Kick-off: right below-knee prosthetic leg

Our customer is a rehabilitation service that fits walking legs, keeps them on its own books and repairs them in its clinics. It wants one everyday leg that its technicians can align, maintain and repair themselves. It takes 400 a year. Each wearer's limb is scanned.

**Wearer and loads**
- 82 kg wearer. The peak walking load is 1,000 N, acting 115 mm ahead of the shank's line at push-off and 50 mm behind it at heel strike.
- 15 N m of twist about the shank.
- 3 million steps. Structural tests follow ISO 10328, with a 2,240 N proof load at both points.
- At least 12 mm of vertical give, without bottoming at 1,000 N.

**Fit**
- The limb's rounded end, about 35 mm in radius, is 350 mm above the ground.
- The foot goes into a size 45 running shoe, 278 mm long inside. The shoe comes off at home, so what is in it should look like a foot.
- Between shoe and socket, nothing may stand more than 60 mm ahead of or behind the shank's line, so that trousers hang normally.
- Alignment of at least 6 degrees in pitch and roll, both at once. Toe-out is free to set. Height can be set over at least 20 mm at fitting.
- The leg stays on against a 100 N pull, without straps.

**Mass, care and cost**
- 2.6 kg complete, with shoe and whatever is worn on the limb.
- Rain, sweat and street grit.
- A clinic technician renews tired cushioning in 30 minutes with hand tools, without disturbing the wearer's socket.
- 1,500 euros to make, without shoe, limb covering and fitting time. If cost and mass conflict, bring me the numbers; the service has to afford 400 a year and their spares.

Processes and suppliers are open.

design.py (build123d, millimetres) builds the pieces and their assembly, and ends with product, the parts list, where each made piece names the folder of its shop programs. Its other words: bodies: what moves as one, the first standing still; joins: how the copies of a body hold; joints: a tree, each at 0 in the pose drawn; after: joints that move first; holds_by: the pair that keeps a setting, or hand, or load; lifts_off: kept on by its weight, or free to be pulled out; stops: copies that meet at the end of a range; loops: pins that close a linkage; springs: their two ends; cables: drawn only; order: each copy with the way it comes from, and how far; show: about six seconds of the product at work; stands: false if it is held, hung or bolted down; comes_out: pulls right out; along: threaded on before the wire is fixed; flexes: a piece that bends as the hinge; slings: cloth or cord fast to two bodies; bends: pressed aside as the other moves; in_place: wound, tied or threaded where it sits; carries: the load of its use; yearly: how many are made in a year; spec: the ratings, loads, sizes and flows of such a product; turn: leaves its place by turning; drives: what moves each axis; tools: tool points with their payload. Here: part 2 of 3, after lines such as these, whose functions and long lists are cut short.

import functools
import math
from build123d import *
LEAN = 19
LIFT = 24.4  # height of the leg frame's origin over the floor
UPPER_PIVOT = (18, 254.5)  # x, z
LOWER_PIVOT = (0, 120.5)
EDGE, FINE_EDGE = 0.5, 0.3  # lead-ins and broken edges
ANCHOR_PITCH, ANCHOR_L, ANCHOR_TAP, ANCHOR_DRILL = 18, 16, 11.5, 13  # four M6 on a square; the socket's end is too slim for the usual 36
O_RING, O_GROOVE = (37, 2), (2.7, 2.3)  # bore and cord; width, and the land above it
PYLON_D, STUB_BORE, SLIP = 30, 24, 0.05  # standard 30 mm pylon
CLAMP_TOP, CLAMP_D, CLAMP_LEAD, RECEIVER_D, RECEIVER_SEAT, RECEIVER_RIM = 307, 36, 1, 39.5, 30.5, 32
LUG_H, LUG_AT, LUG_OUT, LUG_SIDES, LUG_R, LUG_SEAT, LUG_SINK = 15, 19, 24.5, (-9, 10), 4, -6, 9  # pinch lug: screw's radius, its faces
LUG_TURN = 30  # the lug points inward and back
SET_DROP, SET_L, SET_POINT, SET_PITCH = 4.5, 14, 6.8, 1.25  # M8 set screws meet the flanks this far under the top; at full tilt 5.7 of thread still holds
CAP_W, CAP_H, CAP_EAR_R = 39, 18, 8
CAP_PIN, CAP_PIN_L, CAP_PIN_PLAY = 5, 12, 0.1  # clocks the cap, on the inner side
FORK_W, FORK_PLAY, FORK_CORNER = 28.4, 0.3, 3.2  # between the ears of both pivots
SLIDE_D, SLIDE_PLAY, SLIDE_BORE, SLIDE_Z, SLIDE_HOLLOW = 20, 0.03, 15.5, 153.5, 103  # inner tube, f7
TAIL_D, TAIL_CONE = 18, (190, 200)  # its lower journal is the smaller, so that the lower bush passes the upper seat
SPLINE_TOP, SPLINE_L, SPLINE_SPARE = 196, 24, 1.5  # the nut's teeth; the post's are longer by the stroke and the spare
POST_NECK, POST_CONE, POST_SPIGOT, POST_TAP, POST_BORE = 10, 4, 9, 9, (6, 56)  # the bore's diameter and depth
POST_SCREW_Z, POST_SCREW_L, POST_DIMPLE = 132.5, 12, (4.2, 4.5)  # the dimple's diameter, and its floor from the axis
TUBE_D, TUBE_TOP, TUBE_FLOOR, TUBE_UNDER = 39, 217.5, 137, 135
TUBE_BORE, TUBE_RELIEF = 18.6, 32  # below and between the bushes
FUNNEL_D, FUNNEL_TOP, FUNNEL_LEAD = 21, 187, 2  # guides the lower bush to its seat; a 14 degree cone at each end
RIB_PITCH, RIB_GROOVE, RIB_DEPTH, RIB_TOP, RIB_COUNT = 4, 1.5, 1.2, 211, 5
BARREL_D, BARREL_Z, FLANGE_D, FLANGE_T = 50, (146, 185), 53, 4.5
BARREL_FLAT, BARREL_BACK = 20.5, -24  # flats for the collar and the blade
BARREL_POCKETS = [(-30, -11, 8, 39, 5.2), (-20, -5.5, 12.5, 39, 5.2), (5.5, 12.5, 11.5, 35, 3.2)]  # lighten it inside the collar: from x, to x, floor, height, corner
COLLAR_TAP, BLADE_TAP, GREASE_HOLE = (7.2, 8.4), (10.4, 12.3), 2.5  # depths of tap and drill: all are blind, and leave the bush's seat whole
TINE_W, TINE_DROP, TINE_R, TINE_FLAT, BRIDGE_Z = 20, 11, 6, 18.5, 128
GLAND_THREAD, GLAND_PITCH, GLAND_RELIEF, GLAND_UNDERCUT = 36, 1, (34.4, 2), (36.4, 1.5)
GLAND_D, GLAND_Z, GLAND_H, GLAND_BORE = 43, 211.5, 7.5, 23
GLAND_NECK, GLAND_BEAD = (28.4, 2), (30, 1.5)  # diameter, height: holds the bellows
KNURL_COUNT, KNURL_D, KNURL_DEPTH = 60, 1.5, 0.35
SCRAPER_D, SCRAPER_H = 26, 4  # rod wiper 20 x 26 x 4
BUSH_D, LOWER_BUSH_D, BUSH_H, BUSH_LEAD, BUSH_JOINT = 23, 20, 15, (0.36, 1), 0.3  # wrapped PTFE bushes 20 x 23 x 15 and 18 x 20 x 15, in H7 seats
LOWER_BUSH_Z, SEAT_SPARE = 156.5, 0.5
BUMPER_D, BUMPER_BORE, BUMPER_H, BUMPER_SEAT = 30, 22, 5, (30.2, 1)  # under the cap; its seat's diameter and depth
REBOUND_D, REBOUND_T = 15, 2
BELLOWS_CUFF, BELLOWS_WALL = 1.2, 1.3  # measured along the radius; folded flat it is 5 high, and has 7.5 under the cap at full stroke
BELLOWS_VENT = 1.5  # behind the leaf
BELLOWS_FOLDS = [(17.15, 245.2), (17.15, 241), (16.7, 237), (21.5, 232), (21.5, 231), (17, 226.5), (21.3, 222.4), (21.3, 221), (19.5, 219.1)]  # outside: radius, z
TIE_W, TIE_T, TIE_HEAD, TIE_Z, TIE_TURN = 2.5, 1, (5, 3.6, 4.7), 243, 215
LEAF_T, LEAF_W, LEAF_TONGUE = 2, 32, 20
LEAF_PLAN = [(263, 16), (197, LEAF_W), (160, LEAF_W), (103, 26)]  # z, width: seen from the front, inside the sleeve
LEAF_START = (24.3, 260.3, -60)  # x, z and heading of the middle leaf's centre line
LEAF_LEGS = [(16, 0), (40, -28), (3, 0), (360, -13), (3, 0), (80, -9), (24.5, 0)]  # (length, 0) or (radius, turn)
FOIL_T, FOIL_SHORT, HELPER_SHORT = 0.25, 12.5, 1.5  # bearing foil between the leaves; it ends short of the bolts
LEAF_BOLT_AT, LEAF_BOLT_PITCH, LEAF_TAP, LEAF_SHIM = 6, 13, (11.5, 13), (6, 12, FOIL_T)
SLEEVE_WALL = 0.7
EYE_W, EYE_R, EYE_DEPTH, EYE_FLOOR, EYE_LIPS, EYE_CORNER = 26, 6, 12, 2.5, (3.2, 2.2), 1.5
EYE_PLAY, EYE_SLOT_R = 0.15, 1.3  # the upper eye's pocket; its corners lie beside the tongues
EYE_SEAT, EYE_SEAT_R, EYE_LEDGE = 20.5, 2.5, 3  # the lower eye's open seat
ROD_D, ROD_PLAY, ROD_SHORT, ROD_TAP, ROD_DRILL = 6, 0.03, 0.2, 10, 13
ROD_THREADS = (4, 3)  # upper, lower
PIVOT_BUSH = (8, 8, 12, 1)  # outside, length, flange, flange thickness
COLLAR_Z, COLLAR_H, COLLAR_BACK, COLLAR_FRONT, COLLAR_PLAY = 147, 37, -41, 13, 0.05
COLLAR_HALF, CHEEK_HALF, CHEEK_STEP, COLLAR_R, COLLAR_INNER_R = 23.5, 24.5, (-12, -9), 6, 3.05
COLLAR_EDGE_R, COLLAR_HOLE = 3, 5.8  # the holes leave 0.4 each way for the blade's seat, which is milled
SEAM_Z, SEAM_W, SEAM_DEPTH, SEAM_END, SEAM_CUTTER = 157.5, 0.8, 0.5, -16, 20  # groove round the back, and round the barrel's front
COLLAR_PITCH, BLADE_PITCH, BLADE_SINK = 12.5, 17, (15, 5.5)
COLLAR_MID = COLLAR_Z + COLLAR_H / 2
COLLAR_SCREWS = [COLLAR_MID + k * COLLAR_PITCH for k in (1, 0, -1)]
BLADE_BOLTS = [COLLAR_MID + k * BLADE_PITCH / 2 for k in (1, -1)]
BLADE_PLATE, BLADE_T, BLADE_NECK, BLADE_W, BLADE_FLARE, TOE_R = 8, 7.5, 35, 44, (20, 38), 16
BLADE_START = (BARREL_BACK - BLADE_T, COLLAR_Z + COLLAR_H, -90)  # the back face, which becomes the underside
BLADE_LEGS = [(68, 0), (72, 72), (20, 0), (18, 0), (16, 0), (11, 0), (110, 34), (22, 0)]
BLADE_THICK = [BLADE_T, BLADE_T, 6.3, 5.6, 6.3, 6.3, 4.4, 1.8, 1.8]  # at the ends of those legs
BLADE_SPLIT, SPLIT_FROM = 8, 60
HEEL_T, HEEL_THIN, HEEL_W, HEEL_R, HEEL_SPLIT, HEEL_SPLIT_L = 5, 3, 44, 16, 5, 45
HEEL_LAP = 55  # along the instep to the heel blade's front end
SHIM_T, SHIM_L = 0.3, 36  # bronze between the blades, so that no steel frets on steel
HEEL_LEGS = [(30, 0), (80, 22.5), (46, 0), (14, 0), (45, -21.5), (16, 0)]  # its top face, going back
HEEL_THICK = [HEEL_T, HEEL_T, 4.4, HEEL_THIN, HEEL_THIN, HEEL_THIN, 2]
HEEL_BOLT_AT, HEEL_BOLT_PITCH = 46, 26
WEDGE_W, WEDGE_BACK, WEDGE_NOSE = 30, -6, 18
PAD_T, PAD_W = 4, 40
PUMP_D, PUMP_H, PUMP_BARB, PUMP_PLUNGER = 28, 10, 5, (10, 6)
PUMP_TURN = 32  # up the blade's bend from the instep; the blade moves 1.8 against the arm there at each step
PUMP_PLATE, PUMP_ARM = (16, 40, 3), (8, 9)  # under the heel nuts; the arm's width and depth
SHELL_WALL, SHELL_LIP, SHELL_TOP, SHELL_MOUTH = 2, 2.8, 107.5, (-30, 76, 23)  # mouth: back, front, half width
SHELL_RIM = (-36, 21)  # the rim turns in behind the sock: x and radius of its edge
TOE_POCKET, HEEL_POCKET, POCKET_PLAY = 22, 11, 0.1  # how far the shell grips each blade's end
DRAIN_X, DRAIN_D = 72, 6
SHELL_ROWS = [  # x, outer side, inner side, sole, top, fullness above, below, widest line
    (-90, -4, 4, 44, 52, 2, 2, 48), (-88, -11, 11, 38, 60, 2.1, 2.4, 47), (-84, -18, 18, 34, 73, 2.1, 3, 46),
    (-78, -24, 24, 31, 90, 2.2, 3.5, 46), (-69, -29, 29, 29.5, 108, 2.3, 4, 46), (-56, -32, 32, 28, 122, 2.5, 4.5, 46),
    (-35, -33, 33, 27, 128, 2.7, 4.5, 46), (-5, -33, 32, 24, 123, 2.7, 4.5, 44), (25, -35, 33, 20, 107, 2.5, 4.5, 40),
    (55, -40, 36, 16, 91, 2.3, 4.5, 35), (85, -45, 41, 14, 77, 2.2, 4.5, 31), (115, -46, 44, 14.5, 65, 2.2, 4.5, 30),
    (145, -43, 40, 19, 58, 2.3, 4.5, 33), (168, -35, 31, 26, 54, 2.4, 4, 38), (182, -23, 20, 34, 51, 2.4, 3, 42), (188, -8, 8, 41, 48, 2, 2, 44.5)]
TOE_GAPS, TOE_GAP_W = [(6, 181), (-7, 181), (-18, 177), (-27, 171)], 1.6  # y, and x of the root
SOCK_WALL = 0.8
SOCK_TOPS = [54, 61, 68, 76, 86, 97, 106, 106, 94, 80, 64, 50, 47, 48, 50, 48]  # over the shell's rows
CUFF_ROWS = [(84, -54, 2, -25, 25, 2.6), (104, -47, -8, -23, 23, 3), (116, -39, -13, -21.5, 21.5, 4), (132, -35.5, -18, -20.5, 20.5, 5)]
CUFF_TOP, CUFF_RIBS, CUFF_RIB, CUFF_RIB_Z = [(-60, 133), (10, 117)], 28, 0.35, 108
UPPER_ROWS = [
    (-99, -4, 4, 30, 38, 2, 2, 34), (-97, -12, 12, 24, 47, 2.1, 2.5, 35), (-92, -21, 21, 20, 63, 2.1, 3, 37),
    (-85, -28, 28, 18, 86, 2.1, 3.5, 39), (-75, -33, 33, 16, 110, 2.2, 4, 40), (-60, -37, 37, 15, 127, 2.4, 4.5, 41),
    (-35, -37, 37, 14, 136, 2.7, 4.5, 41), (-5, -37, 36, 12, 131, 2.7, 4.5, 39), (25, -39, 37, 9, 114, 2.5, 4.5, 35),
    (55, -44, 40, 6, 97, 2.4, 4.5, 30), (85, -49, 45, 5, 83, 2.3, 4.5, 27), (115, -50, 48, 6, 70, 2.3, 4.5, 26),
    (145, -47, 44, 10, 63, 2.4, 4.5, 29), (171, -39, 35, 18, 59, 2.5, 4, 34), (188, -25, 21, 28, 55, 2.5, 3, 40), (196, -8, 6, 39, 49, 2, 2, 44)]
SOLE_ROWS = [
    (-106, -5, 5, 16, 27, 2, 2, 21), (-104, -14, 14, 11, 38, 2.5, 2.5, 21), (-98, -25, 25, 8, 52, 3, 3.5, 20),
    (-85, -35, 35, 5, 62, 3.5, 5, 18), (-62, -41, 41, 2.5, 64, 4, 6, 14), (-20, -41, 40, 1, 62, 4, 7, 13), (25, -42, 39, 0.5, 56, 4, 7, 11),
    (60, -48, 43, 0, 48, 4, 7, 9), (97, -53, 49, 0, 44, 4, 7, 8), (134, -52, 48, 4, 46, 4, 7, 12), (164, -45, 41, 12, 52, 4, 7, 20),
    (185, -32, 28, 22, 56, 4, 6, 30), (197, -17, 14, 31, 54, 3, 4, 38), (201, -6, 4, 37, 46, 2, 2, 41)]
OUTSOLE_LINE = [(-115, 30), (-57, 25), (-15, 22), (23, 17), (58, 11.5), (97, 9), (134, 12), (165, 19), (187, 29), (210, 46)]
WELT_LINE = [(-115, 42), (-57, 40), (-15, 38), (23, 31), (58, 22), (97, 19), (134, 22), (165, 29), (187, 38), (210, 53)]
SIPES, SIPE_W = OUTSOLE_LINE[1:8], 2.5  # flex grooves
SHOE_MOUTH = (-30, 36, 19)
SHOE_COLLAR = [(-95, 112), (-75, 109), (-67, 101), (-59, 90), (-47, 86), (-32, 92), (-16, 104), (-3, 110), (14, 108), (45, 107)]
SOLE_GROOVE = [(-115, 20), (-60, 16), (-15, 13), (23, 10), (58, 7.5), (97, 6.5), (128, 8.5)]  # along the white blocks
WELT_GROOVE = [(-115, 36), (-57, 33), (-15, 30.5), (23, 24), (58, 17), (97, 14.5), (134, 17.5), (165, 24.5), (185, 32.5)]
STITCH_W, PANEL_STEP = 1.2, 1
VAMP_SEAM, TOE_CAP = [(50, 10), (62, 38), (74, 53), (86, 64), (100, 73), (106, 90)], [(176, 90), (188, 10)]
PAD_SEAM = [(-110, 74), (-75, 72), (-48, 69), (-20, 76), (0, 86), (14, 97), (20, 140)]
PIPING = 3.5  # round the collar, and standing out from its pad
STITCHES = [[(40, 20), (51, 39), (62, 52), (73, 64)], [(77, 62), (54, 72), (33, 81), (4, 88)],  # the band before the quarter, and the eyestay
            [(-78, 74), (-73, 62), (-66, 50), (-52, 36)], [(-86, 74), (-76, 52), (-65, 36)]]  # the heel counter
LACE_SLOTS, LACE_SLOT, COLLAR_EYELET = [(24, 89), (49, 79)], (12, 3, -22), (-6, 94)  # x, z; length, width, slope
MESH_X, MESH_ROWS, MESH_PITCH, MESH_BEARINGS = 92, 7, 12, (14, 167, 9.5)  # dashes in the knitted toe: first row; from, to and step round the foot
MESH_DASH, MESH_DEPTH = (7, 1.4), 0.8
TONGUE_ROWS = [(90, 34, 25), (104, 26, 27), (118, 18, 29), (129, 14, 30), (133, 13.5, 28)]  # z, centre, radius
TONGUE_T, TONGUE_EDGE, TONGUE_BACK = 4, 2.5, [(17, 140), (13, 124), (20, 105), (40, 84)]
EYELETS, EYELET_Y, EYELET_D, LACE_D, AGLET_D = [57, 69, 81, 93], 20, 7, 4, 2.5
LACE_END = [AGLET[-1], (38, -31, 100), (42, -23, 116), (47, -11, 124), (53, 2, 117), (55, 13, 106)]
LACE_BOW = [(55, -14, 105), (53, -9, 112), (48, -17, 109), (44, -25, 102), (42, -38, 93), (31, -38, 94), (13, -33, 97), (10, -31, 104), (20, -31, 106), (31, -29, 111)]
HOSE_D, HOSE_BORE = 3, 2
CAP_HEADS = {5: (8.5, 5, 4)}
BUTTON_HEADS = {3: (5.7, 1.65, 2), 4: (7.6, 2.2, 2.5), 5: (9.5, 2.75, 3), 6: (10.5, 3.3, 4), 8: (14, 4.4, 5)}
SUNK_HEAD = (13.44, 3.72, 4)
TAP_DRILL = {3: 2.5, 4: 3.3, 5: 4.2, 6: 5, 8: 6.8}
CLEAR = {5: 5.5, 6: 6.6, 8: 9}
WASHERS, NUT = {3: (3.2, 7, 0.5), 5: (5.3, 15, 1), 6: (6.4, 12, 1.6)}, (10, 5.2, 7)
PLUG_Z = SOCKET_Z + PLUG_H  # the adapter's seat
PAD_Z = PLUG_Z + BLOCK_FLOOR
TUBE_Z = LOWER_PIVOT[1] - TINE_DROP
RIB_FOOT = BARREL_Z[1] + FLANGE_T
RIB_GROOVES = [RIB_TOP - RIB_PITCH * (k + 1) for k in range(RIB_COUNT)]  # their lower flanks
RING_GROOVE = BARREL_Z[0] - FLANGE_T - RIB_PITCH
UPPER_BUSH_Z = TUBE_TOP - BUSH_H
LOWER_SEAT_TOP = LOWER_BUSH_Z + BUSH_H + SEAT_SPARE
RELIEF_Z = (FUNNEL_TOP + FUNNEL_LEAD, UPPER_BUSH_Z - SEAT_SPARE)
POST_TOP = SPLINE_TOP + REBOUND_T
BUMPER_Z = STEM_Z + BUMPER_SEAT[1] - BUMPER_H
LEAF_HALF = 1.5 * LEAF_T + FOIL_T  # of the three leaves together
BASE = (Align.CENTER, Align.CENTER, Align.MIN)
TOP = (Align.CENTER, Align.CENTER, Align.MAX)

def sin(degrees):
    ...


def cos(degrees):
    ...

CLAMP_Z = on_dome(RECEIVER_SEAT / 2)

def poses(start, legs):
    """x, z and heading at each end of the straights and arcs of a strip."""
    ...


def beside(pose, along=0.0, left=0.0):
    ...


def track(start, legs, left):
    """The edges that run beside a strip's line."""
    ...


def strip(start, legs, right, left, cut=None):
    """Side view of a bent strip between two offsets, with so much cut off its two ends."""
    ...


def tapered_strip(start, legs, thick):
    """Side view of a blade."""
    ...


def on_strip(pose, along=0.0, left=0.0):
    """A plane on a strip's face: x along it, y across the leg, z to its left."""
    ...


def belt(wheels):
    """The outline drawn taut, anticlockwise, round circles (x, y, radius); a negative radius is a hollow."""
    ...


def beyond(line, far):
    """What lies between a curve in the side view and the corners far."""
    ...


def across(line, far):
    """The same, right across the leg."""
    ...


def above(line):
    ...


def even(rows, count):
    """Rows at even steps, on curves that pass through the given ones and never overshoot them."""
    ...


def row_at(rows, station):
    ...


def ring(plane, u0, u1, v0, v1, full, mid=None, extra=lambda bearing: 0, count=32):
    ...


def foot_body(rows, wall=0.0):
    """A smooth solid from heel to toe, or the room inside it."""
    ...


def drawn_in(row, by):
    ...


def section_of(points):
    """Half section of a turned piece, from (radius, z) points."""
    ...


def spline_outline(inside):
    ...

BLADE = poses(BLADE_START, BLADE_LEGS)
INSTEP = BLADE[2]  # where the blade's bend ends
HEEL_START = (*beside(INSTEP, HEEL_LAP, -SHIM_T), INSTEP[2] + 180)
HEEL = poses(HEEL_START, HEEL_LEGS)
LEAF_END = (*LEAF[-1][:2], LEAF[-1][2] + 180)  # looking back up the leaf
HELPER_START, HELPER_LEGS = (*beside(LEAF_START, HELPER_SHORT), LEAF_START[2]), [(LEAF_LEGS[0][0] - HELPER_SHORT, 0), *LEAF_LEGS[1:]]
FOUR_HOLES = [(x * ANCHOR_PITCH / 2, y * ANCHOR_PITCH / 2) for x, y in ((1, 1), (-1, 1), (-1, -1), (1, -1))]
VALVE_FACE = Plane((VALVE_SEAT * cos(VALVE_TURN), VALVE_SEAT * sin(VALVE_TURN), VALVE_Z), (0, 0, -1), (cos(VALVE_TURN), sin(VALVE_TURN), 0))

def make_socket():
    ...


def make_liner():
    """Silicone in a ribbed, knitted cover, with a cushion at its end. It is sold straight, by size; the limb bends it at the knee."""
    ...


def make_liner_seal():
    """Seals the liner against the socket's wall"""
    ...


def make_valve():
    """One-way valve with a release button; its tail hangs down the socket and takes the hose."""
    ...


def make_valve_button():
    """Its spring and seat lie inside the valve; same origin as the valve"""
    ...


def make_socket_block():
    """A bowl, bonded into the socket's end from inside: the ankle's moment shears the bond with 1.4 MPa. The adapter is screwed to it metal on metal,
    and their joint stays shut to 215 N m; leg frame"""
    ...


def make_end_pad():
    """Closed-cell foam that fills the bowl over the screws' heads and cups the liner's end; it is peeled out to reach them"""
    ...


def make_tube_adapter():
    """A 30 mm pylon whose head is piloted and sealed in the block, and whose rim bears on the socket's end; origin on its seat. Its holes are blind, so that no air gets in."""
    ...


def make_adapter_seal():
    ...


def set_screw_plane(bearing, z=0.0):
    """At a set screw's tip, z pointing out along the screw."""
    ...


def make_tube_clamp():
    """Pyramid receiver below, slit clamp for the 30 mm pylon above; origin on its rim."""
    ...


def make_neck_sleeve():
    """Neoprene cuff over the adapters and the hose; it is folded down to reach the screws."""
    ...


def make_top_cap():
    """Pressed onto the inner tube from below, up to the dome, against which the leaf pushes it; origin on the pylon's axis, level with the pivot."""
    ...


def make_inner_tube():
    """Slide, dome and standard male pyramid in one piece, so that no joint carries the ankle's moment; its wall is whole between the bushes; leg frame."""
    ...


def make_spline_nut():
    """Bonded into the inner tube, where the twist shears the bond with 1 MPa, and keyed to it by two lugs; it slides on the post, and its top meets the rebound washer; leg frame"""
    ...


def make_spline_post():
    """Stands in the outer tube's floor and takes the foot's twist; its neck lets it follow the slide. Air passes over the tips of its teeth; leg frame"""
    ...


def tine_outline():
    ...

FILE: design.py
def lower_bore():
    """Diameter and z, from the relief down: the funnel, the lower bush's seat, and the room for the stroke."""
    return [(2 * FUNNEL_D - LOWER_BUSH_D, RELIEF_Z[0]), (FUNNEL_D, FUNNEL_TOP), (FUNNEL_D, LOWER_SEAT_TOP + FUNNEL_LEAD), (LOWER_BUSH_D, LOWER_SEAT_TOP),
            (LOWER_BUSH_D, LOWER_BUSH_Z), (TUBE_BORE, LOWER_BUSH_Z), (TUBE_BORE, TUBE_FLOOR)]


def make_outer_tube():
    """Its floor holds the spline post, over a fork for the lower leaf pivot; leg frame."""
    r, flange, barrel, (low, high) = TUBE_D / 2, FLANGE_D / 2, BARREL_D / 2, BARREL_Z
    spigot, relief, seat, (lead, long) = GLAND_THREAD / 2, GLAND_RELIEF[0] / 2, BUSH_D / 2, BUSH_LEAD
    with BuildPart() as tube:
        revolve(section_of([
            (0, TUBE_Z), (r, TUBE_Z), (r, low - FLANGE_T), (flange - EDGE, low - FLANGE_T), (flange, low - FLANGE_T + EDGE), (flange, low), (barrel, low),
            (barrel, high), (flange, high), (flange, RIB_FOOT - EDGE), (flange - EDGE, RIB_FOOT), (r, RIB_FOOT), (r, RIB_TOP), (relief, RIB_TOP),
            (relief, RIB_TOP + GLAND_RELIEF[1]), (spigot, RIB_TOP + GLAND_RELIEF[1]), (spigot, TUBE_TOP - EDGE), (spigot - EDGE, TUBE_TOP), (0, TUBE_TOP)]))
        with BuildSketch(Plane.XZ):
            with Locations(*[(r, z) for z in (*RIB_GROOVES, RING_GROOVE)]):
                Rectangle(2 * RIB_DEPTH, RIB_GROOVE, align=(Align.CENTER, Align.MIN))
            with Locations((barrel, SEAM_Z)):
                Rectangle(2 * SEAM_DEPTH, SEAM_W, align=(Align.CENTER, Align.MIN))
        revolve(axis=Axis.Z, mode=Mode.SUBTRACT)
        revolve(section_of([
            (0, TUBE_TOP), (seat + lead, TUBE_TOP), (seat, TUBE_TOP - long), (seat, RELIEF_Z[1]), (TUBE_RELIEF / 2, RELIEF_Z[1]), (TUBE_RELIEF / 2, RELIEF_Z[0]),
            *((d / 2, z) for d, z in lower_bore()), (0, TUBE_FLOOR)]), mode=Mode.SUBTRACT)
        extrude(Plane.XY.offset(BRIDGE_Z) * spline_outline(inside=True), TUBE_FLOOR - BRIDGE_Z, mode=Mode.SUBTRACT)
        with BuildSketch(Plane.XZ):  # the fork
            with Locations((0, TUBE_UNDER)):
                Rectangle(FLANGE_D, FLANGE_D, align=(Align.CENTER, Align.MAX))
            add(tine_outline(), mode=Mode.SUBTRACT)
            with Locations(LOWER_PIVOT):
                Circle(ROD_D / 2)
        extrude(amount=FLANGE_D, both=True, mode=Mode.SUBTRACT)
        with Locations((0, 0, BRIDGE_Z)):
            Box(FLANGE_D, FORK_W, FLANGE_D, align=TOP, mode=Mode.SUBTRACT)
        for side in (1, -1):
            with Locations((0, side * (TINE_FLAT + 5), TUBE_UNDER)):
                Box(FLANGE_D, 10, FLANGE_D, align=TOP, mode=Mode.SUBTRACT)
            with Locations((0, side * (BARREL_FLAT + 5), low)):
                Box(FLANGE_D, 10, high - low, align=BASE, mode=Mode.SUBTRACT)
            with Locations(*[Plane((0, side * BARREL_FLAT, z), z_dir=(0, side, 0)) for z in COLLAR_SCREWS]):
                Cylinder(2.5, COLLAR_TAP[0], align=TOP, mode=Mode.SUBTRACT)
                Cylinder(TAP_DRILL[5] / 2, COLLAR_TAP[1], align=TOP, mode=Mode.SUBTRACT)
            for x0, x1, floor, height, corner in BARREL_POCKETS:
                with BuildSketch(Plane.XZ.offset(side * floor)):
                    with Locations(((x0 + x1) / 2, COLLAR_MID)):
                        RectangleRounded(x1 - x0, height, corner)
                extrude(amount=side * barrel, mode=Mode.SUBTRACT)
        with Locations(Plane((0, 0, COLLAR_SCREWS[-1]), z_dir=(0, 1, 0))):  # the spline is greased through this screw's hole
            Cylinder(GREASE_HOLE / 2, barrel, align=BASE, mode=Mode.SUBTRACT)
        with Locations(Plane((0, 0, POST_SCREW_Z), z_dir=(0, 1, 0))):
            Cylinder(2, barrel, align=BASE, mode=Mode.SUBTRACT)
        with Locations((BARREL_BACK - 5, 0, COLLAR_MID)):
            Box(10, FLANGE_D, 2 * FLANGE_D, mode=Mode.SUBTRACT)
        with Locations(*[Plane((BARREL_BACK, 0, z), z_dir=(-1, 0, 0)) for z in BLADE_BOLTS]):
            Cylinder(4, BLADE_TAP[0], align=TOP, mode=Mode.SUBTRACT)
            Cylinder(TAP_DRILL[8] / 2, BLADE_TAP[1], align=TOP, mode=Mode.SUBTRACT)
    return tube.part


def make_guide_bush(shaft, seat):
    """Its joint lies to the side, out of the load."""
    r, bore, (lead, long) = seat / 2, shaft / 2, BUSH_LEAD
    with BuildPart() as bush:
        revolve(section_of([(bore + FINE_EDGE, 0), (r - lead, 0), (r, long), (r, BUSH_H - long), (r - lead, BUSH_H), (bore + FINE_EDGE, BUSH_H),
                            (bore, BUSH_H - FINE_EDGE), (bore, FINE_EDGE)]))
        with Locations((0, -r, 0)):
            Box(BUSH_JOINT, BUSH_D, BUSH_H, align=BASE, mode=Mode.SUBTRACT)
    return bush.part


def make_scraper():
    bore, r = (SLIDE_D - SLIDE_PLAY) / 2, SCRAPER_D / 2
    with BuildPart() as scraper:
        revolve(section_of([(bore + 0.6, 0), (r, 0), (r, SCRAPER_H), (bore + 1.4, SCRAPER_H), (bore + 0.6, SCRAPER_H + 2), (bore - 0.15, SCRAPER_H + 2),
                            (bore + 0.6, SCRAPER_H / 2)]))
    return scraper.part


def make_gland_ring():
    """Knurled ring that holds the scraper in its neck; origin at its lower end."""
    r, seat, neck = GLAND_D / 2, TUBE_TOP - GLAND_Z, GLAND_H + GLAND_NECK[1]
    with BuildPart() as gland:
        revolve(section_of([(GLAND_THREAD / 2, 0), (r - EDGE, 0), (r, EDGE), (r, GLAND_H - EDGE), (r - EDGE, GLAND_H), (GLAND_NECK[0] / 2, GLAND_H),
                            (GLAND_NECK[0] / 2, neck), (GLAND_BEAD[0] / 2, neck), (GLAND_BEAD[0] / 2, neck + GLAND_BEAD[1]),
                            (GLAND_BORE / 2, neck + GLAND_BEAD[1]), (GLAND_BORE / 2, seat + SCRAPER_H), (SCRAPER_D / 2, seat + SCRAPER_H), (SCRAPER_D / 2, seat),
                            (GLAND_UNDERCUT[0] / 2, seat), (GLAND_UNDERCUT[0] / 2, seat - GLAND_UNDERCUT[1]), (GLAND_THREAD / 2, seat - GLAND_UNDERCUT[1])]))
        with PolarLocations(r + KNURL_D / 2 - KNURL_DEPTH, KNURL_COUNT):
            Cylinder(KNURL_D / 2, GLAND_H, align=BASE, mode=Mode.SUBTRACT)
    return gland.part


def bellows_sides():
    """Outside and inside of the bellows, from the top down: radius, height over its lower lip."""
    low, lip = BELLOWS_FOLDS[-1][1], GLAND_NECK[0] / 2
    outside = [(r, z - low) for r, z in BELLOWS_FOLDS]
    inside = [(r - (BELLOWS_CUFF if k < 2 else BELLOWS_WALL), z) for k, (r, z) in enumerate(outside[:-2])]
    return outside, inside + [(inside[-1][0] - BELLOWS_WALL, BELLOWS_CUFF), (lip, BELLOWS_CUFF), (lip, 0)]


def make_bellows():
    outside, inside = bellows_sides()
    with BuildPart() as bellows:
        revolve(section_of(outside + inside[::-1]))
        with Locations(Plane((0, 0, (outside[3][1] + outside[4][1]) / 2), z_dir=(1, 0, 0))):
            Cylinder(BELLOWS_VENT / 2, GLAND_D, align=BASE, mode=Mode.SUBTRACT)
    return bellows.part


def make_cable_tie():
    r = BELLOWS_FOLDS[0][0]
    with BuildPart() as tie:
        with Locations((r + TIE_HEAD[1] / 2 + 0.1, 0, 0)):
            Box(TIE_HEAD[1], TIE_HEAD[0], TIE_HEAD[2])
        fillet(tie.edges().filter_by(Axis.X), 1)
        Cylinder(r + TIE_T, TIE_W)
        Hole(r)
    return tie.part


def plain_ring(bore, outside, thick):
    with BuildPart() as disc:
        Cylinder(outside / 2, thick, align=BASE)
        Hole(bore / 2)
    return disc.part


def make_bumper():
    """Ends the stroke on the gland ring"""
    return plain_ring(BUMPER_BORE, BUMPER_D, BUMPER_H)


def make_rebound_washer():
    """Under the steel washer on top of the post: it stops the nut when the slide is at full length"""
    return plain_ring(POST_SPIGOT, REBOUND_D, REBOUND_T)


# ================================================================ leaf spring (leg frame)
LEAF_BOLT = on_strip(LEAF_END, LEAF_BOLT_AT)  # z points to the pylon
LEAF_BOLTS = [LEAF_BOLT.location * Pos(0, side * LEAF_BOLT_PITCH / 2) for side in (-1, 1)]


def leaf(start, legs, right):
    """A leaf of the shock spring: widest where it bows furthest, so that its stress is even."""
    side = [(width / 2, z) for z, width in LEAF_PLAN]
    with BuildPart() as part:
        extrude(Plane.XZ * strip(start, legs, right, right + LEAF_T), LEAF_W, both=True)
        with BuildSketch(Plane.YZ):
            Polygon(*[(-y, z) for y, z in side], *side[::-1], align=None)
        extrude(amount=2 * LEAF_W, mode=Mode.INTERSECT)
        with Locations(*LEAF_BOLTS):
            Cylinder(CLEAR[6] / 2, 4 * LEAF_HALF, mode=Mode.SUBTRACT)
    return part.part


def make_main_leaf():
    """The inner leaf. It stands on the lower eye's ledge and on the floor of the upper eye's pocket, where adhesive beds it."""
    return leaf(LEAF_START, LEAF_LEGS, -LEAF_HALF)


def make_middle_leaf():
    """The main leaf bows it, and its tongue slides 1 mm"""
    return leaf(HELPER_START, HELPER_LEGS, -LEAF_T / 2)


def make_helper_leaf():
    """The outer leaf; its tongue slides 2 mm under the upper eye's lip"""
    return leaf(HELPER_START, HELPER_LEGS, LEAF_HALF - LEAF_T)


def make_leaf_foil():
    """Dry bearing foil, folded over the middle leaf's tongue and bonded to both its faces, so that no steel rubs on steel"""
    r = (LEAF_T + FOIL_T) / 2
    with BuildPart() as foil:
        for side in (r, -r):
            extrude(Plane.XZ * strip(HELPER_START, HELPER_LEGS, side - FOIL_T / 2, side + FOIL_T / 2, (0, FOIL_SHORT)), LEAF_TONGUE / 2, both=True)
        extrude(Plane.XZ * strip((*beside(HELPER_START, 0, r), HELPER_START[2] + 180), [(r, 90), (r, 90)], -FOIL_T / 2, FOIL_T / 2), LEAF_TONGUE / 2, both=True)
    return foil.part


def make_tongue_foil():
    """The same foil, bonded under the upper eye's lip"""
    with BuildPart() as foil:
        with Locations(on_strip(LEAF_START, 0, LEAF_HALF)):
            Box(EYE_DEPTH, LEAF_TONGUE, FOIL_T, align=(Align.MIN, Align.CENTER, Align.MIN))
    return foil.part


def make_leaf_sleeve():
    """Cover over the leaves, glued at its ends."""
    thick = LEAF_HALF + SLEEVE_WALL
    with BuildPart() as sleeve:
        extrude(Plane.XZ * strip(LEAF_START, LEAF_LEGS, -thick, thick, (EYE_DEPTH, EYE_SEAT)), LEAF_W / 2 + SLEEVE_WALL, both=True)
        fillet([e for e in sleeve.edges() if e.bounding_box().size.Y < 0.01 and abs(e.length - 2 * thick) > 0.01], 1.5 * SLEEVE_WALL)
        extrude(Plane.XZ * strip(LEAF_START, LEAF_LEGS, -LEAF_HALF, LEAF_HALF), LEAF_W / 2, both=True, mode=Mode.SUBTRACT)
    return sleeve.part


def eye_seat(end, pivot):
    """Where the leaf's end lies from its pivot: along the leaf, and out from the pylon."""
    dx, dz = end[0] - pivot[0], end[1] - pivot[1]
    return dx * cos(end[2]) + dz * sin(end[2]), abs(dz * cos(end[2]) - dx * sin(end[2]))


UPPER_SEAT, LOWER_SEAT = eye_seat(LEAF_START, UPPER_PIVOT), eye_seat(LEAF_END, LOWER_PIVOT)
EYE_SLOT = (LEAF_TONGUE + 2 * EYE_SLOT_R, 2 * LEAF_HALF + FOIL_T + EYE_PLAY)
EYE_SLOT_OUT = UPPER_SEAT[1] - LEAF_HALF - SLIP + EYE_SLOT[1] / 2  # its middle, from the pivot


def upper_eye_outline():
    along, r = UPPER_SEAT[0], EYE_CORNER
    mouth, inner, outer = along + EYE_DEPTH, EYE_SLOT_OUT - EYE_SLOT[1] / 2 - EYE_LIPS[0], EYE_SLOT_OUT + EYE_SLOT[1] / 2 + EYE_LIPS[1]
    return belt([(0, 0, EYE_R), (mouth - r, inner + r, r), (mouth - EDGE, outer - EDGE, EDGE), (along - EYE_FLOOR + 2 * r, outer - 2 * r, 2 * r)])


def lower_eye_outline():
    (along, out), r = LOWER_SEAT, EYE_CORNER
    return belt([(0, 0, EYE_R), (along + EYE_SEAT - EYE_SEAT_R, out - LEAF_HALF - EYE_SEAT_R, EYE_SEAT_R), (along - EYE_LEDGE + r, out + LEAF_HALF - r, r)])


def eye(outline):
    """End fitting of the leaves; z is the pivot, x runs toward the middle of the leaf."""
    with BuildPart() as part:
        extrude(outline, EYE_W / 2, both=True)
        Hole(PIVOT_BUSH[0] / 2)
        chamfer([e for e in part.edges().filter_by(GeomType.CIRCLE) if abs(e.radius - PIVOT_BUSH[0] / 2) < 0.01], FINE_EDGE)
    return part.part


def make_upper_eye():
    with BuildPart() as part:
        add(eye(upper_eye_outline()))
        with BuildSketch(Plane.YZ.offset(UPPER_SEAT[0])):
            with Locations((EYE_SLOT_OUT, 0)):
                RectangleRounded(*EYE_SLOT, EYE_SLOT_R, rotation=90)
        extrude(amount=EYE_DEPTH + 1, mode=Mode.SUBTRACT)
    return part.part

def make_lower_eye():
    """The leaves bend over the rounded end of its seat. The step prises each bolt with 1 kN, a seventh of its preload, and all that they clamp is metal."""
    along, out = LOWER_SEAT
    with BuildPart() as part:
        add(eye(lower_eye_outline()))
        with Locations((along, out - LEAF_HALF, 0)):
            Box(EYE_SEAT, EYE_W, EYE_W, align=(Align.MIN, Align.MIN, Align.CENTER), mode=Mode.SUBTRACT)
        with Locations(*[Plane((along + LEAF_BOLT_AT, out - LEAF_HALF, side * LEAF_BOLT_PITCH / 2), z_dir=(0, 1, 0)) for side in (1, -1)]):
            Cylinder(3, LEAF_TAP[0], align=TOP, mode=Mode.SUBTRACT)
            Cylinder(TAP_DRILL[6] / 2, LEAF_TAP[1], align=TOP, mode=Mode.SUBTRACT)
    return part.part


def rod(span, thread):
    """Pivot rod, a little shorter than its fork is wide, so that the end screws bear on the ears."""
    half = (span - ROD_SHORT) / 2
    with BuildPart() as part:
        Cylinder((ROD_D - ROD_PLAY) / 2, 2 * half)
        chamfer(part.edges().filter_by(GeomType.CIRCLE), FINE_EDGE)
        with Locations(Plane.XY.offset(half), Plane.XY.reverse().offset(half)):
            Cylinder(thread / 2, ROD_TAP, align=TOP, mode=Mode.SUBTRACT)
            Cylinder(TAP_DRILL[thread] / 2, ROD_DRILL, align=TOP, mode=Mode.SUBTRACT)
    return part.part


def make_upper_rod():
    return rod(CAP_W, ROD_THREADS[0])


def make_lower_rod():
    return rod(2 * TINE_FLAT, ROD_THREADS[1])


def make_pivot_bush():
    outside, length, flange, thick = PIVOT_BUSH
    with BuildPart() as bush:
        Cylinder(outside / 2, length - thick, align=TOP)
        chamfer(bush.edges().group_by(Axis.Z)[0], 0.3)
        Cylinder(flange / 2, thick, align=BASE)
        Hole(ROD_D / 2)
    return bush.part


# ================================================================ collar and foot (leg frame)
def collar_outline():
    """The cheeks run out into the barrel's curve."""
    inner, back, barrel = BARREL_FLAT + COLLAR_PLAY, BARREL_BACK - BLADE_T, BARREL_D / 2
    tip, crown = (COLLAR_FRONT, math.sqrt(barrel ** 2 - COLLAR_FRONT ** 2)), (math.sqrt(barrel ** 2 - CHEEK_HALF ** 2), CHEEK_HALF)
    with BuildSketch() as outline:
        with BuildLine():
            Polyline((back, 0), (back, inner), (COLLAR_FRONT, inner), tip)
            RadiusArc(tip, crown, -barrel)
            Polyline(crown, (CHEEK_STEP[1], CHEEK_HALF), (CHEEK_STEP[0], COLLAR_HALF), (COLLAR_BACK, COLLAR_HALF), (COLLAR_BACK, 0), (back, 0))
        make_face()
        mirror(about=Plane.XZ)
        for x, radius in ((COLLAR_BACK, COLLAR_R), (back, COLLAR_INNER_R), (CHEEK_STEP[0], COLLAR_R)):
            fillet([v for v in outline.vertices() if abs(v.X - x) < 0.01 and abs(v.Y) > 1], radius)
    return outline.sketch


def make_collar():
    """Clamps the blade to the outer tube; origin on the pylon's axis, at half its height."""
    with BuildPart() as collar:
        extrude(collar_outline(), COLLAR_H / 2, both=True)
        with BuildSketch(Plane.XZ):
            with Locations(*[(0, z - COLLAR_MID) for z in COLLAR_SCREWS]):
                Circle(COLLAR_HOLE / 2)
            with Locations((COLLAR_BACK, 0)):
                add(end_corners(COLLAR_H, COLLAR_EDGE_R), rotation=180)
        extrude(amount=BARREL_D, both=True, mode=Mode.SUBTRACT)
        with Locations(*[Plane((COLLAR_BACK, 0, z - COLLAR_MID), z_dir=(-1, 0, 0)) for z in BLADE_BOLTS]):
            CounterBoreHole(CLEAR[8] / 2, BLADE_SINK[0] / 2, BLADE_SINK[1], depth=2 * BLADE_T)
        with BuildSketch(Plane.XY.offset(SEAM_Z - COLLAR_MID)):
            with Locations((SEAM_END, 0)):
                Rectangle(BARREL_D, BARREL_D, align=(Align.MAX, Align.CENTER))
            with Locations((COLLAR_BACK + SEAM_DEPTH, 0)):
                RectangleRounded(BARREL_D, 2 * (COLLAR_HALF - SEAM_DEPTH), COLLAR_R - SEAM_DEPTH, align=(Align.MIN, Align.CENTER), mode=Mode.SUBTRACT)
            with Locations(*[(SEAM_END, side * (COLLAR_HALF - SEAM_DEPTH + SEAM_CUTTER / 2)) for side in (1, -1)]):
                Circle(SEAM_CUTTER / 2)
        extrude(amount=SEAM_W, mode=Mode.SUBTRACT)
    return collar.part


def end_corners(width, radius):
    """What rounding the end of a strip takes off; the end is at x = 0."""
    with BuildSketch() as corners:
        Rectangle(2 * radius, width + 2)
        with Locations((-2 * radius, 0)):
            RectangleRounded(4 * radius, width, radius, mode=Mode.SUBTRACT)
    return corners.sketch


HEEL_BOLTS = [(HEEL_BOLT_AT, side * HEEL_BOLT_PITCH / 2) for side in (1, -1)]


def make_forefoot_blade():
    """Its whole front and top are milled: the seat on the outer tube to thickness, the rest to a taper."""
    with BuildPart() as blade:
        extrude(Plane.XZ * tapered_strip(BLADE_START, BLADE_LEGS, BLADE_THICK), BLADE_W / 2, both=True)
        with BuildSketch(on_strip(INSTEP)):  # narrow up the shank
            Polygon((-150, BLADE_NECK / 2), (BLADE_FLARE[0], BLADE_NECK / 2), (BLADE_FLARE[1], BLADE_W / 2), (BLADE_FLARE[1], BLADE_W), (-150, BLADE_W), align=None)
            mirror(about=Plane.XZ)
        extrude(amount=150, both=True, mode=Mode.SUBTRACT)
        extrude(on_strip(BLADE[-1]) * end_corners(BLADE_W, TOE_R), BLADE_T, both=True, mode=Mode.SUBTRACT)
        with BuildSketch(on_strip(INSTEP)):  # split toe, and the heel bolts
            with Locations((SPLIT_FROM + 60, 0)):
                SlotOverall(120, BLADE_SPLIT)
            with Locations(*HEEL_BOLTS):
                Circle(CLEAR[6] / 2)
        extrude(amount=50, mode=Mode.SUBTRACT)
        with Locations(*[Plane((BARREL_BACK, 0, z), z_dir=(1, 0, 0)) for z in BLADE_BOLTS]):
            Cylinder(CLEAR[8] / 2, BLADE_T, align=TOP, mode=Mode.SUBTRACT)
    return blade.part


def make_heel_blade():
    with BuildPart() as blade:
        extrude(Plane.XZ * tapered_strip(HEEL_START, HEEL_LEGS, HEEL_THICK), HEEL_W / 2, both=True)
        extrude(on_strip(HEEL[-1]) * end_corners(HEEL_W, HEEL_R), 2 * HEEL_T, both=True, mode=Mode.SUBTRACT)
        with BuildSketch(on_strip(HEEL[4])):
            SlotOverall(2 * HEEL_SPLIT_L, HEEL_SPLIT)
        extrude(amount=20, both=True, mode=Mode.SUBTRACT)
        with Locations(on_strip(INSTEP)), Locations(*HEEL_BOLTS):
            Hole(CLEAR[6] / 2)
    return blade.part


def make_heel_shim():
    """Origin on the instep's underside."""
    with BuildPart() as shim:
        with Locations((HEEL_LAP, 0)):
            Box(SHIM_L, HEEL_W, SHIM_T, align=(Align.MAX, Align.CENTER, Align.MAX))
        with Locations(*HEEL_BOLTS):
            Hole(CLEAR[6] / 2)
    return shim.part


def wedge_outline():
    """The fork between the two blades."""
    under = Wire(track(BLADE[1], BLADE_LEGS[1:2] + [(HEEL_LAP - HEEL_LEGS[0][0], 0)], 0))
    over = Wire(track(HEEL[1], HEEL_LEGS[1:3], 0))
    with BuildSketch() as outline:
        add(Face(Wire([*under.edges(), Edge.make_line(under @ 1, over @ 0), *over.edges(), Edge.make_line(BLADE[1][:2], HEEL[3][:2])])))
        with Locations((WEDGE_BACK, 0)):
            Rectangle(WEDGE_NOSE - WEDGE_BACK, 300, align=(Align.MIN, Align.CENTER), mode=Mode.INTERSECT)
    return outline.sketch


def make_heel_wedge():
    with BuildPart() as wedge:
        extrude(Plane.XZ * wedge_outline(), WEDGE_W / 2, both=True)
    return wedge.part


TOE_PAD = (poses(BLADE[-3], [(BLADE_LEGS[-2][0], 8)])[-1], [(BLADE_LEGS[-2][0], 20)])
HEEL_PAD = (HEEL[3], [HEEL_LEGS[3], (HEEL_LEGS[4][0], -20)])


def make_toe_pad():
    with BuildPart() as pad:
        extrude(Plane.XZ * strip(*TOE_PAD, -PAD_T, 0), PAD_W / 2, both=True)
    return pad.part


def make_heel_pad():
    with BuildPart() as pad:
        extrude(Plane.XZ * strip(*HEEL_PAD, HEEL_THIN, HEEL_THIN + PAD_T), PAD_W / 2, both=True)
    return pad.part


HEEL_BOLT_LAND = BLADE_THICK[4]
PUMP_LEVEL = HEEL_BOLT_LAND + WASHERS[6][2]
PUMP_SEAT = on_strip((-BLADE_LEGS[1][0] * sin(PUMP_TURN), BLADE_LEGS[1][0] * (1 - cos(PUMP_TURN)), -PUMP_TURN), 0,
                     BLADE_THICK[2] + (BLADE_THICK[1] - BLADE_THICK[2]) * PUMP_TURN / BLADE_LEGS[1][1])  # on the blade's bend, seen from the instep
PUMP_INLET = (-PUMP_D / 2 - PUMP_BARB, 0, PUMP_PLUNGER[1] + PUMP_H - HOSE_D)


def make_pump():
    """Diaphragm pump on a stiff arm from the heel bolts. The blade's bend closes on its plunger at each step, and sweeps 0.7 ml; origin on the instep"""
    (plunger, stands), (long, wide, thick), (arm, deep) = PUMP_PLUNGER, PUMP_PLATE, PUMP_ARM
    tip = PUMP_SEAT.from_local_coords((PUMP_D / 2 - 2, 0, stands))
    with BuildPart() as pump:
        with BuildSketch(Plane.XZ):
            line = [(HEEL_BOLT_AT + long / 2, PUMP_LEVEL), (HEEL_BOLT_AT - long / 2, PUMP_LEVEL), (tip.X, tip.Z)]
            Polygon(*line, *[(x, z + deep) for x, z in line[::-1]], align=None)
        extrude(amount=arm / 2, both=True)
        with Locations((HEEL_BOLT_AT, 0, PUMP_LEVEL)):
            Box(long, wide, thick, align=BASE)
        with Locations(PUMP_SEAT):
            with Locations((0, 0, plunger / 2)):
                Sphere(plunger / 2)
            with Locations((0, 0, stands)):
                Cylinder(PUMP_D / 2, PUMP_H, align=BASE)
            with Locations(Plane(PUMP_INLET, z_dir=(1, 0, 0))):
                Cylinder(HOSE_BORE / 2, 2 * PUMP_BARB, align=BASE)
        with Locations(*HEEL_BOLTS):
            Hole(CLEAR[6] / 2)
    return pump.part


@functools.cache
def last():
    """The outside of the foot, which is the inside of the trainer."""
    return foot_body(SHELL_ROWS)


def mouth(back, front, half):
    """The ankle opening of shell or trainer."""
    with BuildPart() as opening:
        with BuildSketch(Plane.XY.offset(SHELL_TOP - 45)):
            with Locations(((back + front) / 2, 0)):
                RectangleRounded(front - back, 2 * half, half - 4)
        extrude(amount=85)
    return opening.part


@functools.cache
def shell_outside():
    with BuildPart() as foot:
        add(last())
        split(bisect_by=Plane.XY.offset(SHELL_TOP), keep=Keep.BOTTOM)
        with BuildSketch():
            with Locations(*[(x + 15, y) for y, x in TOE_GAPS]):
                SlotOverall(30, TOE_GAP_W)
        extrude(amount=SHELL_TOP, mode=Mode.SUBTRACT)
    return foot.part


TOE_END = (on_strip(BLADE[-1], 0, BLADE_THICK[-1]), BLADE_W, TOE_R, TOE_POCKET)  # a plane on the blade's top at its end, width, corners, depth of the pocket
HEEL_END = (Plane(on_strip(HEEL[-1]).origin, on_strip(HEEL[-1]).x_dir, -on_strip(HEEL[-1]).z_dir), HEEL_W, HEEL_R, HEEL_POCKET)
IN_SOCK = SOCK_WALL + POCKET_PLAY


def round_end(end, grow):
    """All that lies within grow of a blade's end, or under it."""
    plane, width, radius, _ = end
    with BuildPart() as room:
        with BuildSketch(plane.offset(grow)):
            with Locations((grow, 0)):
                RectangleRounded(5 * radius, width + 2 * grow, radius + grow, align=(Align.MAX, Align.CENTER))
        extrude(amount=-30)
    return room.part


def past_mouth(end, grow, roof, back=0.0):
    """All that lies past a pocket's mouth and under the roof, but for the pocket."""
    plane, _, _, deep = end
    with BuildPart() as block:
        with Locations(plane), Locations((-deep - back, 0, roof)):
            Box(70, 120, roof + 25, align=(Align.MIN, Align.CENTER, Align.MAX))
        add(round_end(end, grow), mode=Mode.SUBTRACT)
    return block.part


@functools.cache
def shell_room():
    """The toe goes into its pocket first; the heel then snaps under a lip."""
    roof, (rim_x, rim_r) = IN_SOCK + SHELL_LIP, SHELL_RIM
    with BuildPart() as rim:
        with Locations((rim_x, 0, SHELL_TOP - SHELL_LIP)):
            Box(60, 100, 2 * SHELL_LIP, align=(Align.MAX, Align.CENTER, Align.MIN))
            Cone(rim_r + SHELL_LIP, rim_r + SHELL_LIP + EDGE, 2 * SHELL_LIP, align=BASE, mode=Mode.SUBTRACT)
    with BuildPart() as room:
        add(foot_body(SHELL_ROWS, SHELL_WALL).fuse(mouth(*SHELL_MOUTH)))
        add(past_mouth(TOE_END, IN_SOCK, roof) & round_end(TOE_END, roof), mode=Mode.SUBTRACT)
        add(past_mouth(HEEL_END, IN_SOCK, roof), mode=Mode.SUBTRACT)
        add(rim.part, mode=Mode.SUBTRACT)
        with Locations((DRAIN_X, 0, row_at(SHELL_ROWS, DRAIN_X)[3])):
            Cylinder(DRAIN_D / 2, 4 * SHELL_WALL)
    return room.part


def make_foot_shell():
    with BuildPart() as shell:
        add(shell_outside())
        add(shell_room(), mode=Mode.SUBTRACT)
    return shell.part


def sock_body(wall):
    """The sock, or the room inside it: loose round the ankle, drawn tight over both blades' ends, and ribbed at the cuff."""
    rows = [(*r[:4], top, *r[5:]) for r, top in zip(SHELL_ROWS, SOCK_TOPS)]
    ribs = lambda z: lambda a: CUFF_RIB * (not wall and z > CUFF_RIB_Z) * (1 + cos(CUFF_RIBS * (a - 100))) / 2
    cuff = Solid.make_loft([ring(Plane.XY.offset(r[0] - wall), *drawn_in(r, wall)[1:5], (r[5], r[5]), extra=ribs(r[0]), count=32 if wall else 2 * CUFF_RIBS)
                            for r in even(CUFF_ROWS, 8)])
    bag = foot_body(rows, SHELL_WALL + wall).cut(*[past_mouth(end, SOCK_WALL - wall, 60, wall) for end in (TOE_END, HEEL_END)])
    return bag.fuse(cuff)


def make_glide_sock():
    with BuildPart() as sock:
        add(sock_body(0))
        add(above(CUFF_TOP), mode=Mode.SUBTRACT)
        add(sock_body(SOCK_WALL), mode=Mode.SUBTRACT)
    return sock.part


# ================================================================ trainer (leg frame)
@functools.cache
def sole_body():
    return foot_body(SOLE_ROWS)


@functools.cache
def upper_body():
    return foot_body(UPPER_ROWS)


def stitch(line):
    with BuildSketch() as seam:
        with BuildLine():
            Spline(*line)
        trace(line_width=STITCH_W)
    return seam.sketch


def relief(rows, pattern):
    """The skin that a pattern in the side view takes off both sides of the shoe."""
    with BuildPart() as skin:
        extrude(Plane.XZ * pattern, 100, both=True)
        add(foot_body(rows, PANEL_STEP), mode=Mode.SUBTRACT)
    return skin.part


def make_outsole():
    with BuildPart() as sole:
        add(sole_body())
        add(above(OUTSOLE_LINE), mode=Mode.SUBTRACT)
        with BuildSketch(Plane.XZ):
            with Locations(*[(x, z - 21) for x, z in SIPES]):
                SlotOverall(40, SIPE_W, rotation=90)
        extrude(amount=100, both=True, mode=Mode.SUBTRACT)
        add(relief(SOLE_ROWS, stitch(SOLE_GROOVE)), mode=Mode.SUBTRACT)
    return sole.part


def make_midsole():
    with BuildPart() as sole:
        add(sole_body())
        add(above(OUTSOLE_LINE), mode=Mode.INTERSECT)
        add(above(WELT_LINE), mode=Mode.SUBTRACT)
        add(last(), mode=Mode.SUBTRACT)
        add(relief(SOLE_ROWS, stitch(WELT_GROOVE)), mode=Mode.SUBTRACT)
    return sole.part


def on_upper(x, bearing):
    """A point of the trainer's upper, so many degrees round from its inner side."""
    _, y0, y1, _, top, n, _, mid = row_at(UPPER_ROWS, x)
    r = (abs(cos(bearing)) ** n + sin(bearing) ** n) ** (-1 / n)
    return Vector(x, (y0 + y1) / 2 + r * (y1 - y0) / 2 * cos(bearing), mid + r * (top - mid) * sin(bearing))


def mesh_planes():
    """Staggered places on the floors of the toe's dashes."""
    first, last_one, step = MESH_BEARINGS
    for k in range(int((last_one - first) / step) + 1):
        bearing = first + k * step
        for row in range(MESH_ROWS):
            x = MESH_X + (row + k % 2 / 2) * MESH_PITCH + 18 * sin(bearing) ** 2 - 12 * cos(bearing) ** 2
            if x < TOE_CAP[0][0] - MESH_DASH[0]:
                here = on_upper(x, bearing)
                along, sideways = on_upper(x + 1, bearing) - here, on_upper(x, bearing + 1) - here
                yield Plane(here, along, sideways.cross(along)).offset(-PANEL_STEP - MESH_DEPTH)


def make_shoe_upper():
    with BuildSketch() as panels:  # the knitted toe and the collar's pad lie under the quarters
        add([beyond(VAMP_SEAM, TOE_CAP), beyond(PAD_SEAM, [(-110, 140)]), *map(stitch, STITCHES)])
        add(beyond([(x, z - PIPING) for x, z in SHOE_COLLAR], [(SHOE_COLLAR[-1][0], 150), (SHOE_COLLAR[0][0], 150)]), mode=Mode.SUBTRACT)
        with Locations(*LACE_SLOTS):
            SlotOverall(*LACE_SLOT)
    with BuildPart() as dash:
        with BuildSketch():
            SlotOverall(*MESH_DASH)
        extrude(amount=2 * (PANEL_STEP + MESH_DEPTH))
    with BuildPart() as upper:
        add(upper_body())
        add(above(WELT_LINE), mode=Mode.INTERSECT)
        add(above(SHOE_COLLAR), mode=Mode.SUBTRACT)
        add(relief(UPPER_ROWS, panels.sketch), mode=Mode.SUBTRACT)
        add(last(), mode=Mode.SUBTRACT)
        add(mouth(*SHOE_MOUTH), mode=Mode.SUBTRACT)
        add([plane.location * dash.part for plane in mesh_planes()], clean=False, mode=Mode.SUBTRACT)
        with Locations(*[on_vamp(x, side * EYELET_Y, -LACE_D / 2) for x in EYELETS for side in (1, -1)]):
            Cylinder(EYELET_D / 2, 2 * LACE_D, align=BASE, mode=Mode.SUBTRACT)
        with Locations(Plane((COLLAR_EYELET[0], 0, COLLAR_EYELET[1]), z_dir=(0, 1, 0))):
            Cylinder(STITCH_W, 100, mode=Mode.SUBTRACT)
    return upper.part


def on_vamp(x, y, lift):
    _, y0, y1, _, top, n, _, mid = row_at(UPPER_ROWS, x)
    return (x, y, mid + (top - mid) * (1 - abs((2 * y - y0 - y1) / (y1 - y0)) ** n) ** (1 / n) + lift)


def lace_points():
    """From the loose end, criss-cross down the vamp and back, into the bow."""
    def zigzag(side, lift):
        step = EYELETS[1] - EYELETS[0]
        return [p for k, x in enumerate(EYELETS) for p in (on_vamp(x, side * (-1) ** k * EYELET_Y, LACE_D / 2), on_vamp(x + step / 2, 0, lift))]
    return LACE_END + zigzag(1, 1.5 * LACE_D)[:-1] + zigzag(-1, LACE_D / 2 + 0.5)[::-1] + LACE_BOW


def make_tongue():
    cone = lambda wall: Solid.make_loft([ring(Plane.XY.offset(z + wall * (z - 110) / 50), x - r + wall, x + r - wall, wall - r, r - wall, (2.3, 2.3))
                                         for z, x, r, *_ in even([(*row, 0, 0) for row in TONGUE_ROWS], 9)])
    with BuildPart() as tongue:
        add(cone(0))
        fillet(tongue.edges().group_by(Axis.Z)[-1], TONGUE_EDGE)
        add(cone(TONGUE_T), mode=Mode.SUBTRACT)
        add(across(TONGUE_BACK, [(-50, 80), (-50, 140)]), mode=Mode.SUBTRACT)
        add(upper_body(), mode=Mode.SUBTRACT)
    return tongue.part


# ================================================================ standard parts
def key_socket(across_flats, z):
    with BuildSketch(Plane.XY.offset(z)) as socket:
        RegularPolygon(across_flats / 2, 6, major_radius=False)
    return socket.sketch


def make_cap_screw(d, length):
    head, high, key = CAP_HEADS[d]
    with BuildPart() as screw:
        Cylinder(head / 2, high, align=BASE)
        Cylinder(d / 2, length, align=TOP)
        chamfer(screw.edges().group_by(Axis.Z)[-1] + screw.edges().group_by(Axis.Z)[0], EDGE)
        extrude(key_socket(key, high), -0.55 * high, mode=Mode.SUBTRACT)
    return screw.part


def make_button_screw(d, length):
    head, high, key = BUTTON_HEADS[d]
    with BuildPart() as screw:
        with BuildSketch(Plane.XZ):
            with BuildLine():
                Polyline((0.65 * key, high), (0, high), (0, -length), (0.4 * d, -length), (d / 2, 0.1 * d - length), (d / 2, 0), (head / 2, 0), (head / 2, 0.15 * high))
                RadiusArc((head / 2, 0.15 * high), (0.65 * key, high), -0.55 * head)
            make_face()
        revolve(axis=Axis.Z)
        extrude(key_socket(key, high), -0.6 * high, mode=Mode.SUBTRACT)
    return screw.part


def make_sunk_screw(d, length):
    head, high, key = SUNK_HEAD
    with BuildPart() as screw:
        revolve(section_of([(0, 0), (head / 2, 0), (d / 2, -high), (d / 2, 0.1 * d - length), (0.4 * d, -length), (0, -length)]))
        extrude(key_socket(key, 0), -0.7 * high, mode=Mode.SUBTRACT)
    return screw.part


def make_set_screw(d, length):
    with BuildPart() as screw:
        Cylinder(d / 2, length, align=TOP)
        chamfer(screw.edges().group_by(Axis.Z)[0], 0.6)
        extrude(key_socket(d / 2, 0), -0.6 * d, mode=Mode.SUBTRACT)
    return screw.part


def make_dowel():
    with BuildPart() as pin:
        Cylinder(CAP_PIN / 2, CAP_PIN_L, align=BASE)
        chamfer(pin.edges().filter_by(GeomType.CIRCLE), EDGE)
    return pin.part


def make_washer(d):
    return plain_ring(*WASHERS[d])


def make_leaf_shim():
    return plain_ring(*LEAF_SHIM)


def make_lock_nut():
    with BuildPart() as nut:
        extrude(key_socket(NUT[0], 0), NUT[1])
        Cylinder(NUT[0] / 2 - 0.3, NUT[2], align=BASE)
        Hole(3)
    return nut.part


# ================================================================ assembly
POSE = Pos(0, 0, LIFT) * Rot(0, -LEAN, 0)


def at(x=0.0, y=0.0, z=0.0, out=(0, 0, 1)):
    """A place in the leg frame, with the piece's z along out."""
    return POSE * (Pos(x, y, z) if out == (0, 0, 1) else Plane((x, y, z), z_dir=out).location)


def spot(x, y, z):
    return list((POSE * Pos(x, y, z)).position)


def way(x, y, z):
    return list(Vector(x, y, z).rotate(Axis.Y, -LEAN).normalized())


def eye_place(end, pivot, side):
    return POSE * Plane((pivot[0], 0, pivot[1]), (cos(end[2]), 0, sin(end[2])), (0, side, 0)).location


if __name__ == "__main__":
    clamp_place = at(z=CLAMP_Z) * Rot(0, 0, LUG_TURN)
    instep = POSE * on_strip(INSTEP).location
    set_screw, sunk_screw, collar_screw, pivot_bush = make_set_screw(8, SET_L), make_sunk_screw(6, ANCHOR_L), make_cap_screw(5, 10), make_pivot_bush()
    upper_screw, lower_screw, blade_bolt, heel_bolt = *(make_button_screw(d, 8) for d in ROD_THREADS), make_button_screw(8, 20), make_button_screw(6, 25)
    rod_washer, washer, nut, leaf_shim, leaf_bolt = make_washer(ROD_THREADS[1]), make_washer(6), make_lock_nut(), make_leaf_shim(), make_button_screw(6, 16)
    assembly = Compound(children=[
        at() * make_liner(),  # Liner-1
        at() * make_liner_seal(),  # Liner seal-1
        at() * make_socket(),  # Socket-1
        POSE * VALVE_FACE.location * make_valve(),  # Valve-1
        POSE * VALVE_FACE.location * make_valve_button(),  # Valve button-1
        at() * make_socket_block(),  # Socket block-1
        at() * make_end_pad(),  # End pad-1
        at(z=PLUG_Z) * make_tube_adapter(),  # Tube adapter-1
        at(z=PLUG_Z - O_GROOVE[1] - O_GROOVE[0] / 2) * make_adapter_seal(),  # Adapter seal-1
        *[at(x, y, PAD_Z) * sunk_screw for x, y in FOUR_HOLES],  # Adapter screw
        clamp_place * make_tube_clamp(),  # Tube clamp-1
        clamp_place * Plane((LUG_SEAT, LUG_AT, CLAMP_TOP - CLAMP_Z - LUG_H / 2), z_dir=(-1, 0, 0)).location * make_cap_screw(5, 16),  # Clamp screw-1
        *[POSE * set_screw_plane(90 * k).offset(SET_L).location * set_screw for k in range(4)],  # Set screw
        at() * make_neck_sleeve(),  # Neck sleeve-1
        at() * make_inner_tube(),  # Inner tube-1
        at(z=UPPER_PIVOT[1]) * make_top_cap(),  # Top cap-1
        at(0, CAP_W / 2 - 0.2, UPPER_PIVOT[1], (0, -1, 0)) * make_dowel(),  # Cap pin-1
        at() * make_spline_nut(),  # Spline nut-1
        at() * make_outer_tube(),  # Outer tube-1
        at(z=LOWER_BUSH_Z) * make_guide_bush(TAIL_D, LOWER_BUSH_D),  # Lower guide bush-1
        at(z=UPPER_BUSH_Z) * make_guide_bush(SLIDE_D, BUSH_D),  # Guide bush-1

        at() * make_spline_post(),  # Spline post-1
        at(0, POST_DIMPLE[1] + POST_SCREW_L, POST_SCREW_Z, (0, 1, 0)) * make_set_screw(4, POST_SCREW_L),  # Post screw-1
        at(z=POST_TOP) * make_washer(5),  # Stop washer-1
        at(z=POST_TOP + WASHERS[5][2]) * make_button_screw(5, 8),  # Stop screw-1
        at(z=TUBE_TOP) * make_scraper(),  # Scraper-1
        at(z=GLAND_Z) * make_gland_ring(),  # Gland ring-1
        at(z=BELLOWS_FOLDS[-1][1]) * make_bellows(),  # Bellows-1
        at(z=TIE_Z) * Rot(0, 0, TIE_TURN) * make_cable_tie(),  # Cable tie-1
        at(z=BUMPER_Z) * make_bumper(),  # Bumper-1
        at(z=SPLINE_TOP) * make_rebound_washer(),  # Rebound washer-1
        at() * make_main_leaf(),  # Main leaf-1
        at() * make_middle_leaf(),  # Middle leaf-1
        at() * make_helper_leaf(),  # Helper leaf-1
        at() * make_leaf_foil(),  # Leaf foil-1
        at() * make_tongue_foil(),  # Tongue foil-1
        *[POSE * bolt * Pos(0, 0, z) * leaf_shim for z in (-LEAF_T / 2 - FOIL_T, LEAF_T / 2) for bolt in LEAF_BOLTS],  # Leaf shim
        *[POSE * bolt * Pos(0, 0, -LEAF_HALF) * Rot(180, 0, 0) * leaf_bolt for bolt in LEAF_BOLTS],  # Leaf bolt
        at() * make_leaf_sleeve(),  # Leaf sleeve-1
        eye_place(LEAF_START, UPPER_PIVOT, -1) * make_upper_eye(),  # Upper eye-1
        eye_place(LEAF_END, LOWER_PIVOT, 1) * make_lower_eye(),  # Lower eye-1
        *[at(x, s * EYE_W / 2, z, (0, s, 0)) * pivot_bush for x, z in (UPPER_PIVOT, LOWER_PIVOT) for s in (-1, 1)],  # Pivot bush
        at(UPPER_PIVOT[0], 0, UPPER_PIVOT[1], (0, 1, 0)) * make_upper_rod(),  # Upper rod-1
        at(LOWER_PIVOT[0], 0, LOWER_PIVOT[1], (0, 1, 0)) * make_lower_rod(),  # Lower rod-1
        *[at(UPPER_PIVOT[0], s * CAP_W / 2, UPPER_PIVOT[1], (0, s, 0)) * upper_screw for s in (-1, 1)],  # Upper rod screw
        *[at(LOWER_PIVOT[0], s * TINE_FLAT, LOWER_PIVOT[1], (0, s, 0)) * rod_washer for s in (-1, 1)],  # Lower rod washer
        *[at(LOWER_PIVOT[0], s * (TINE_FLAT + WASHERS[ROD_THREADS[1]][2]), LOWER_PIVOT[1], (0, s, 0)) * lower_screw for s in (-1, 1)],  # Lower rod screw
        at(z=COLLAR_MID) * make_collar(),  # Collar-1
        *[at(0, s * CHEEK_HALF, z, (0, s, 0)) * collar_screw for s in (-1, 1) for z in COLLAR_SCREWS],  # Collar screw
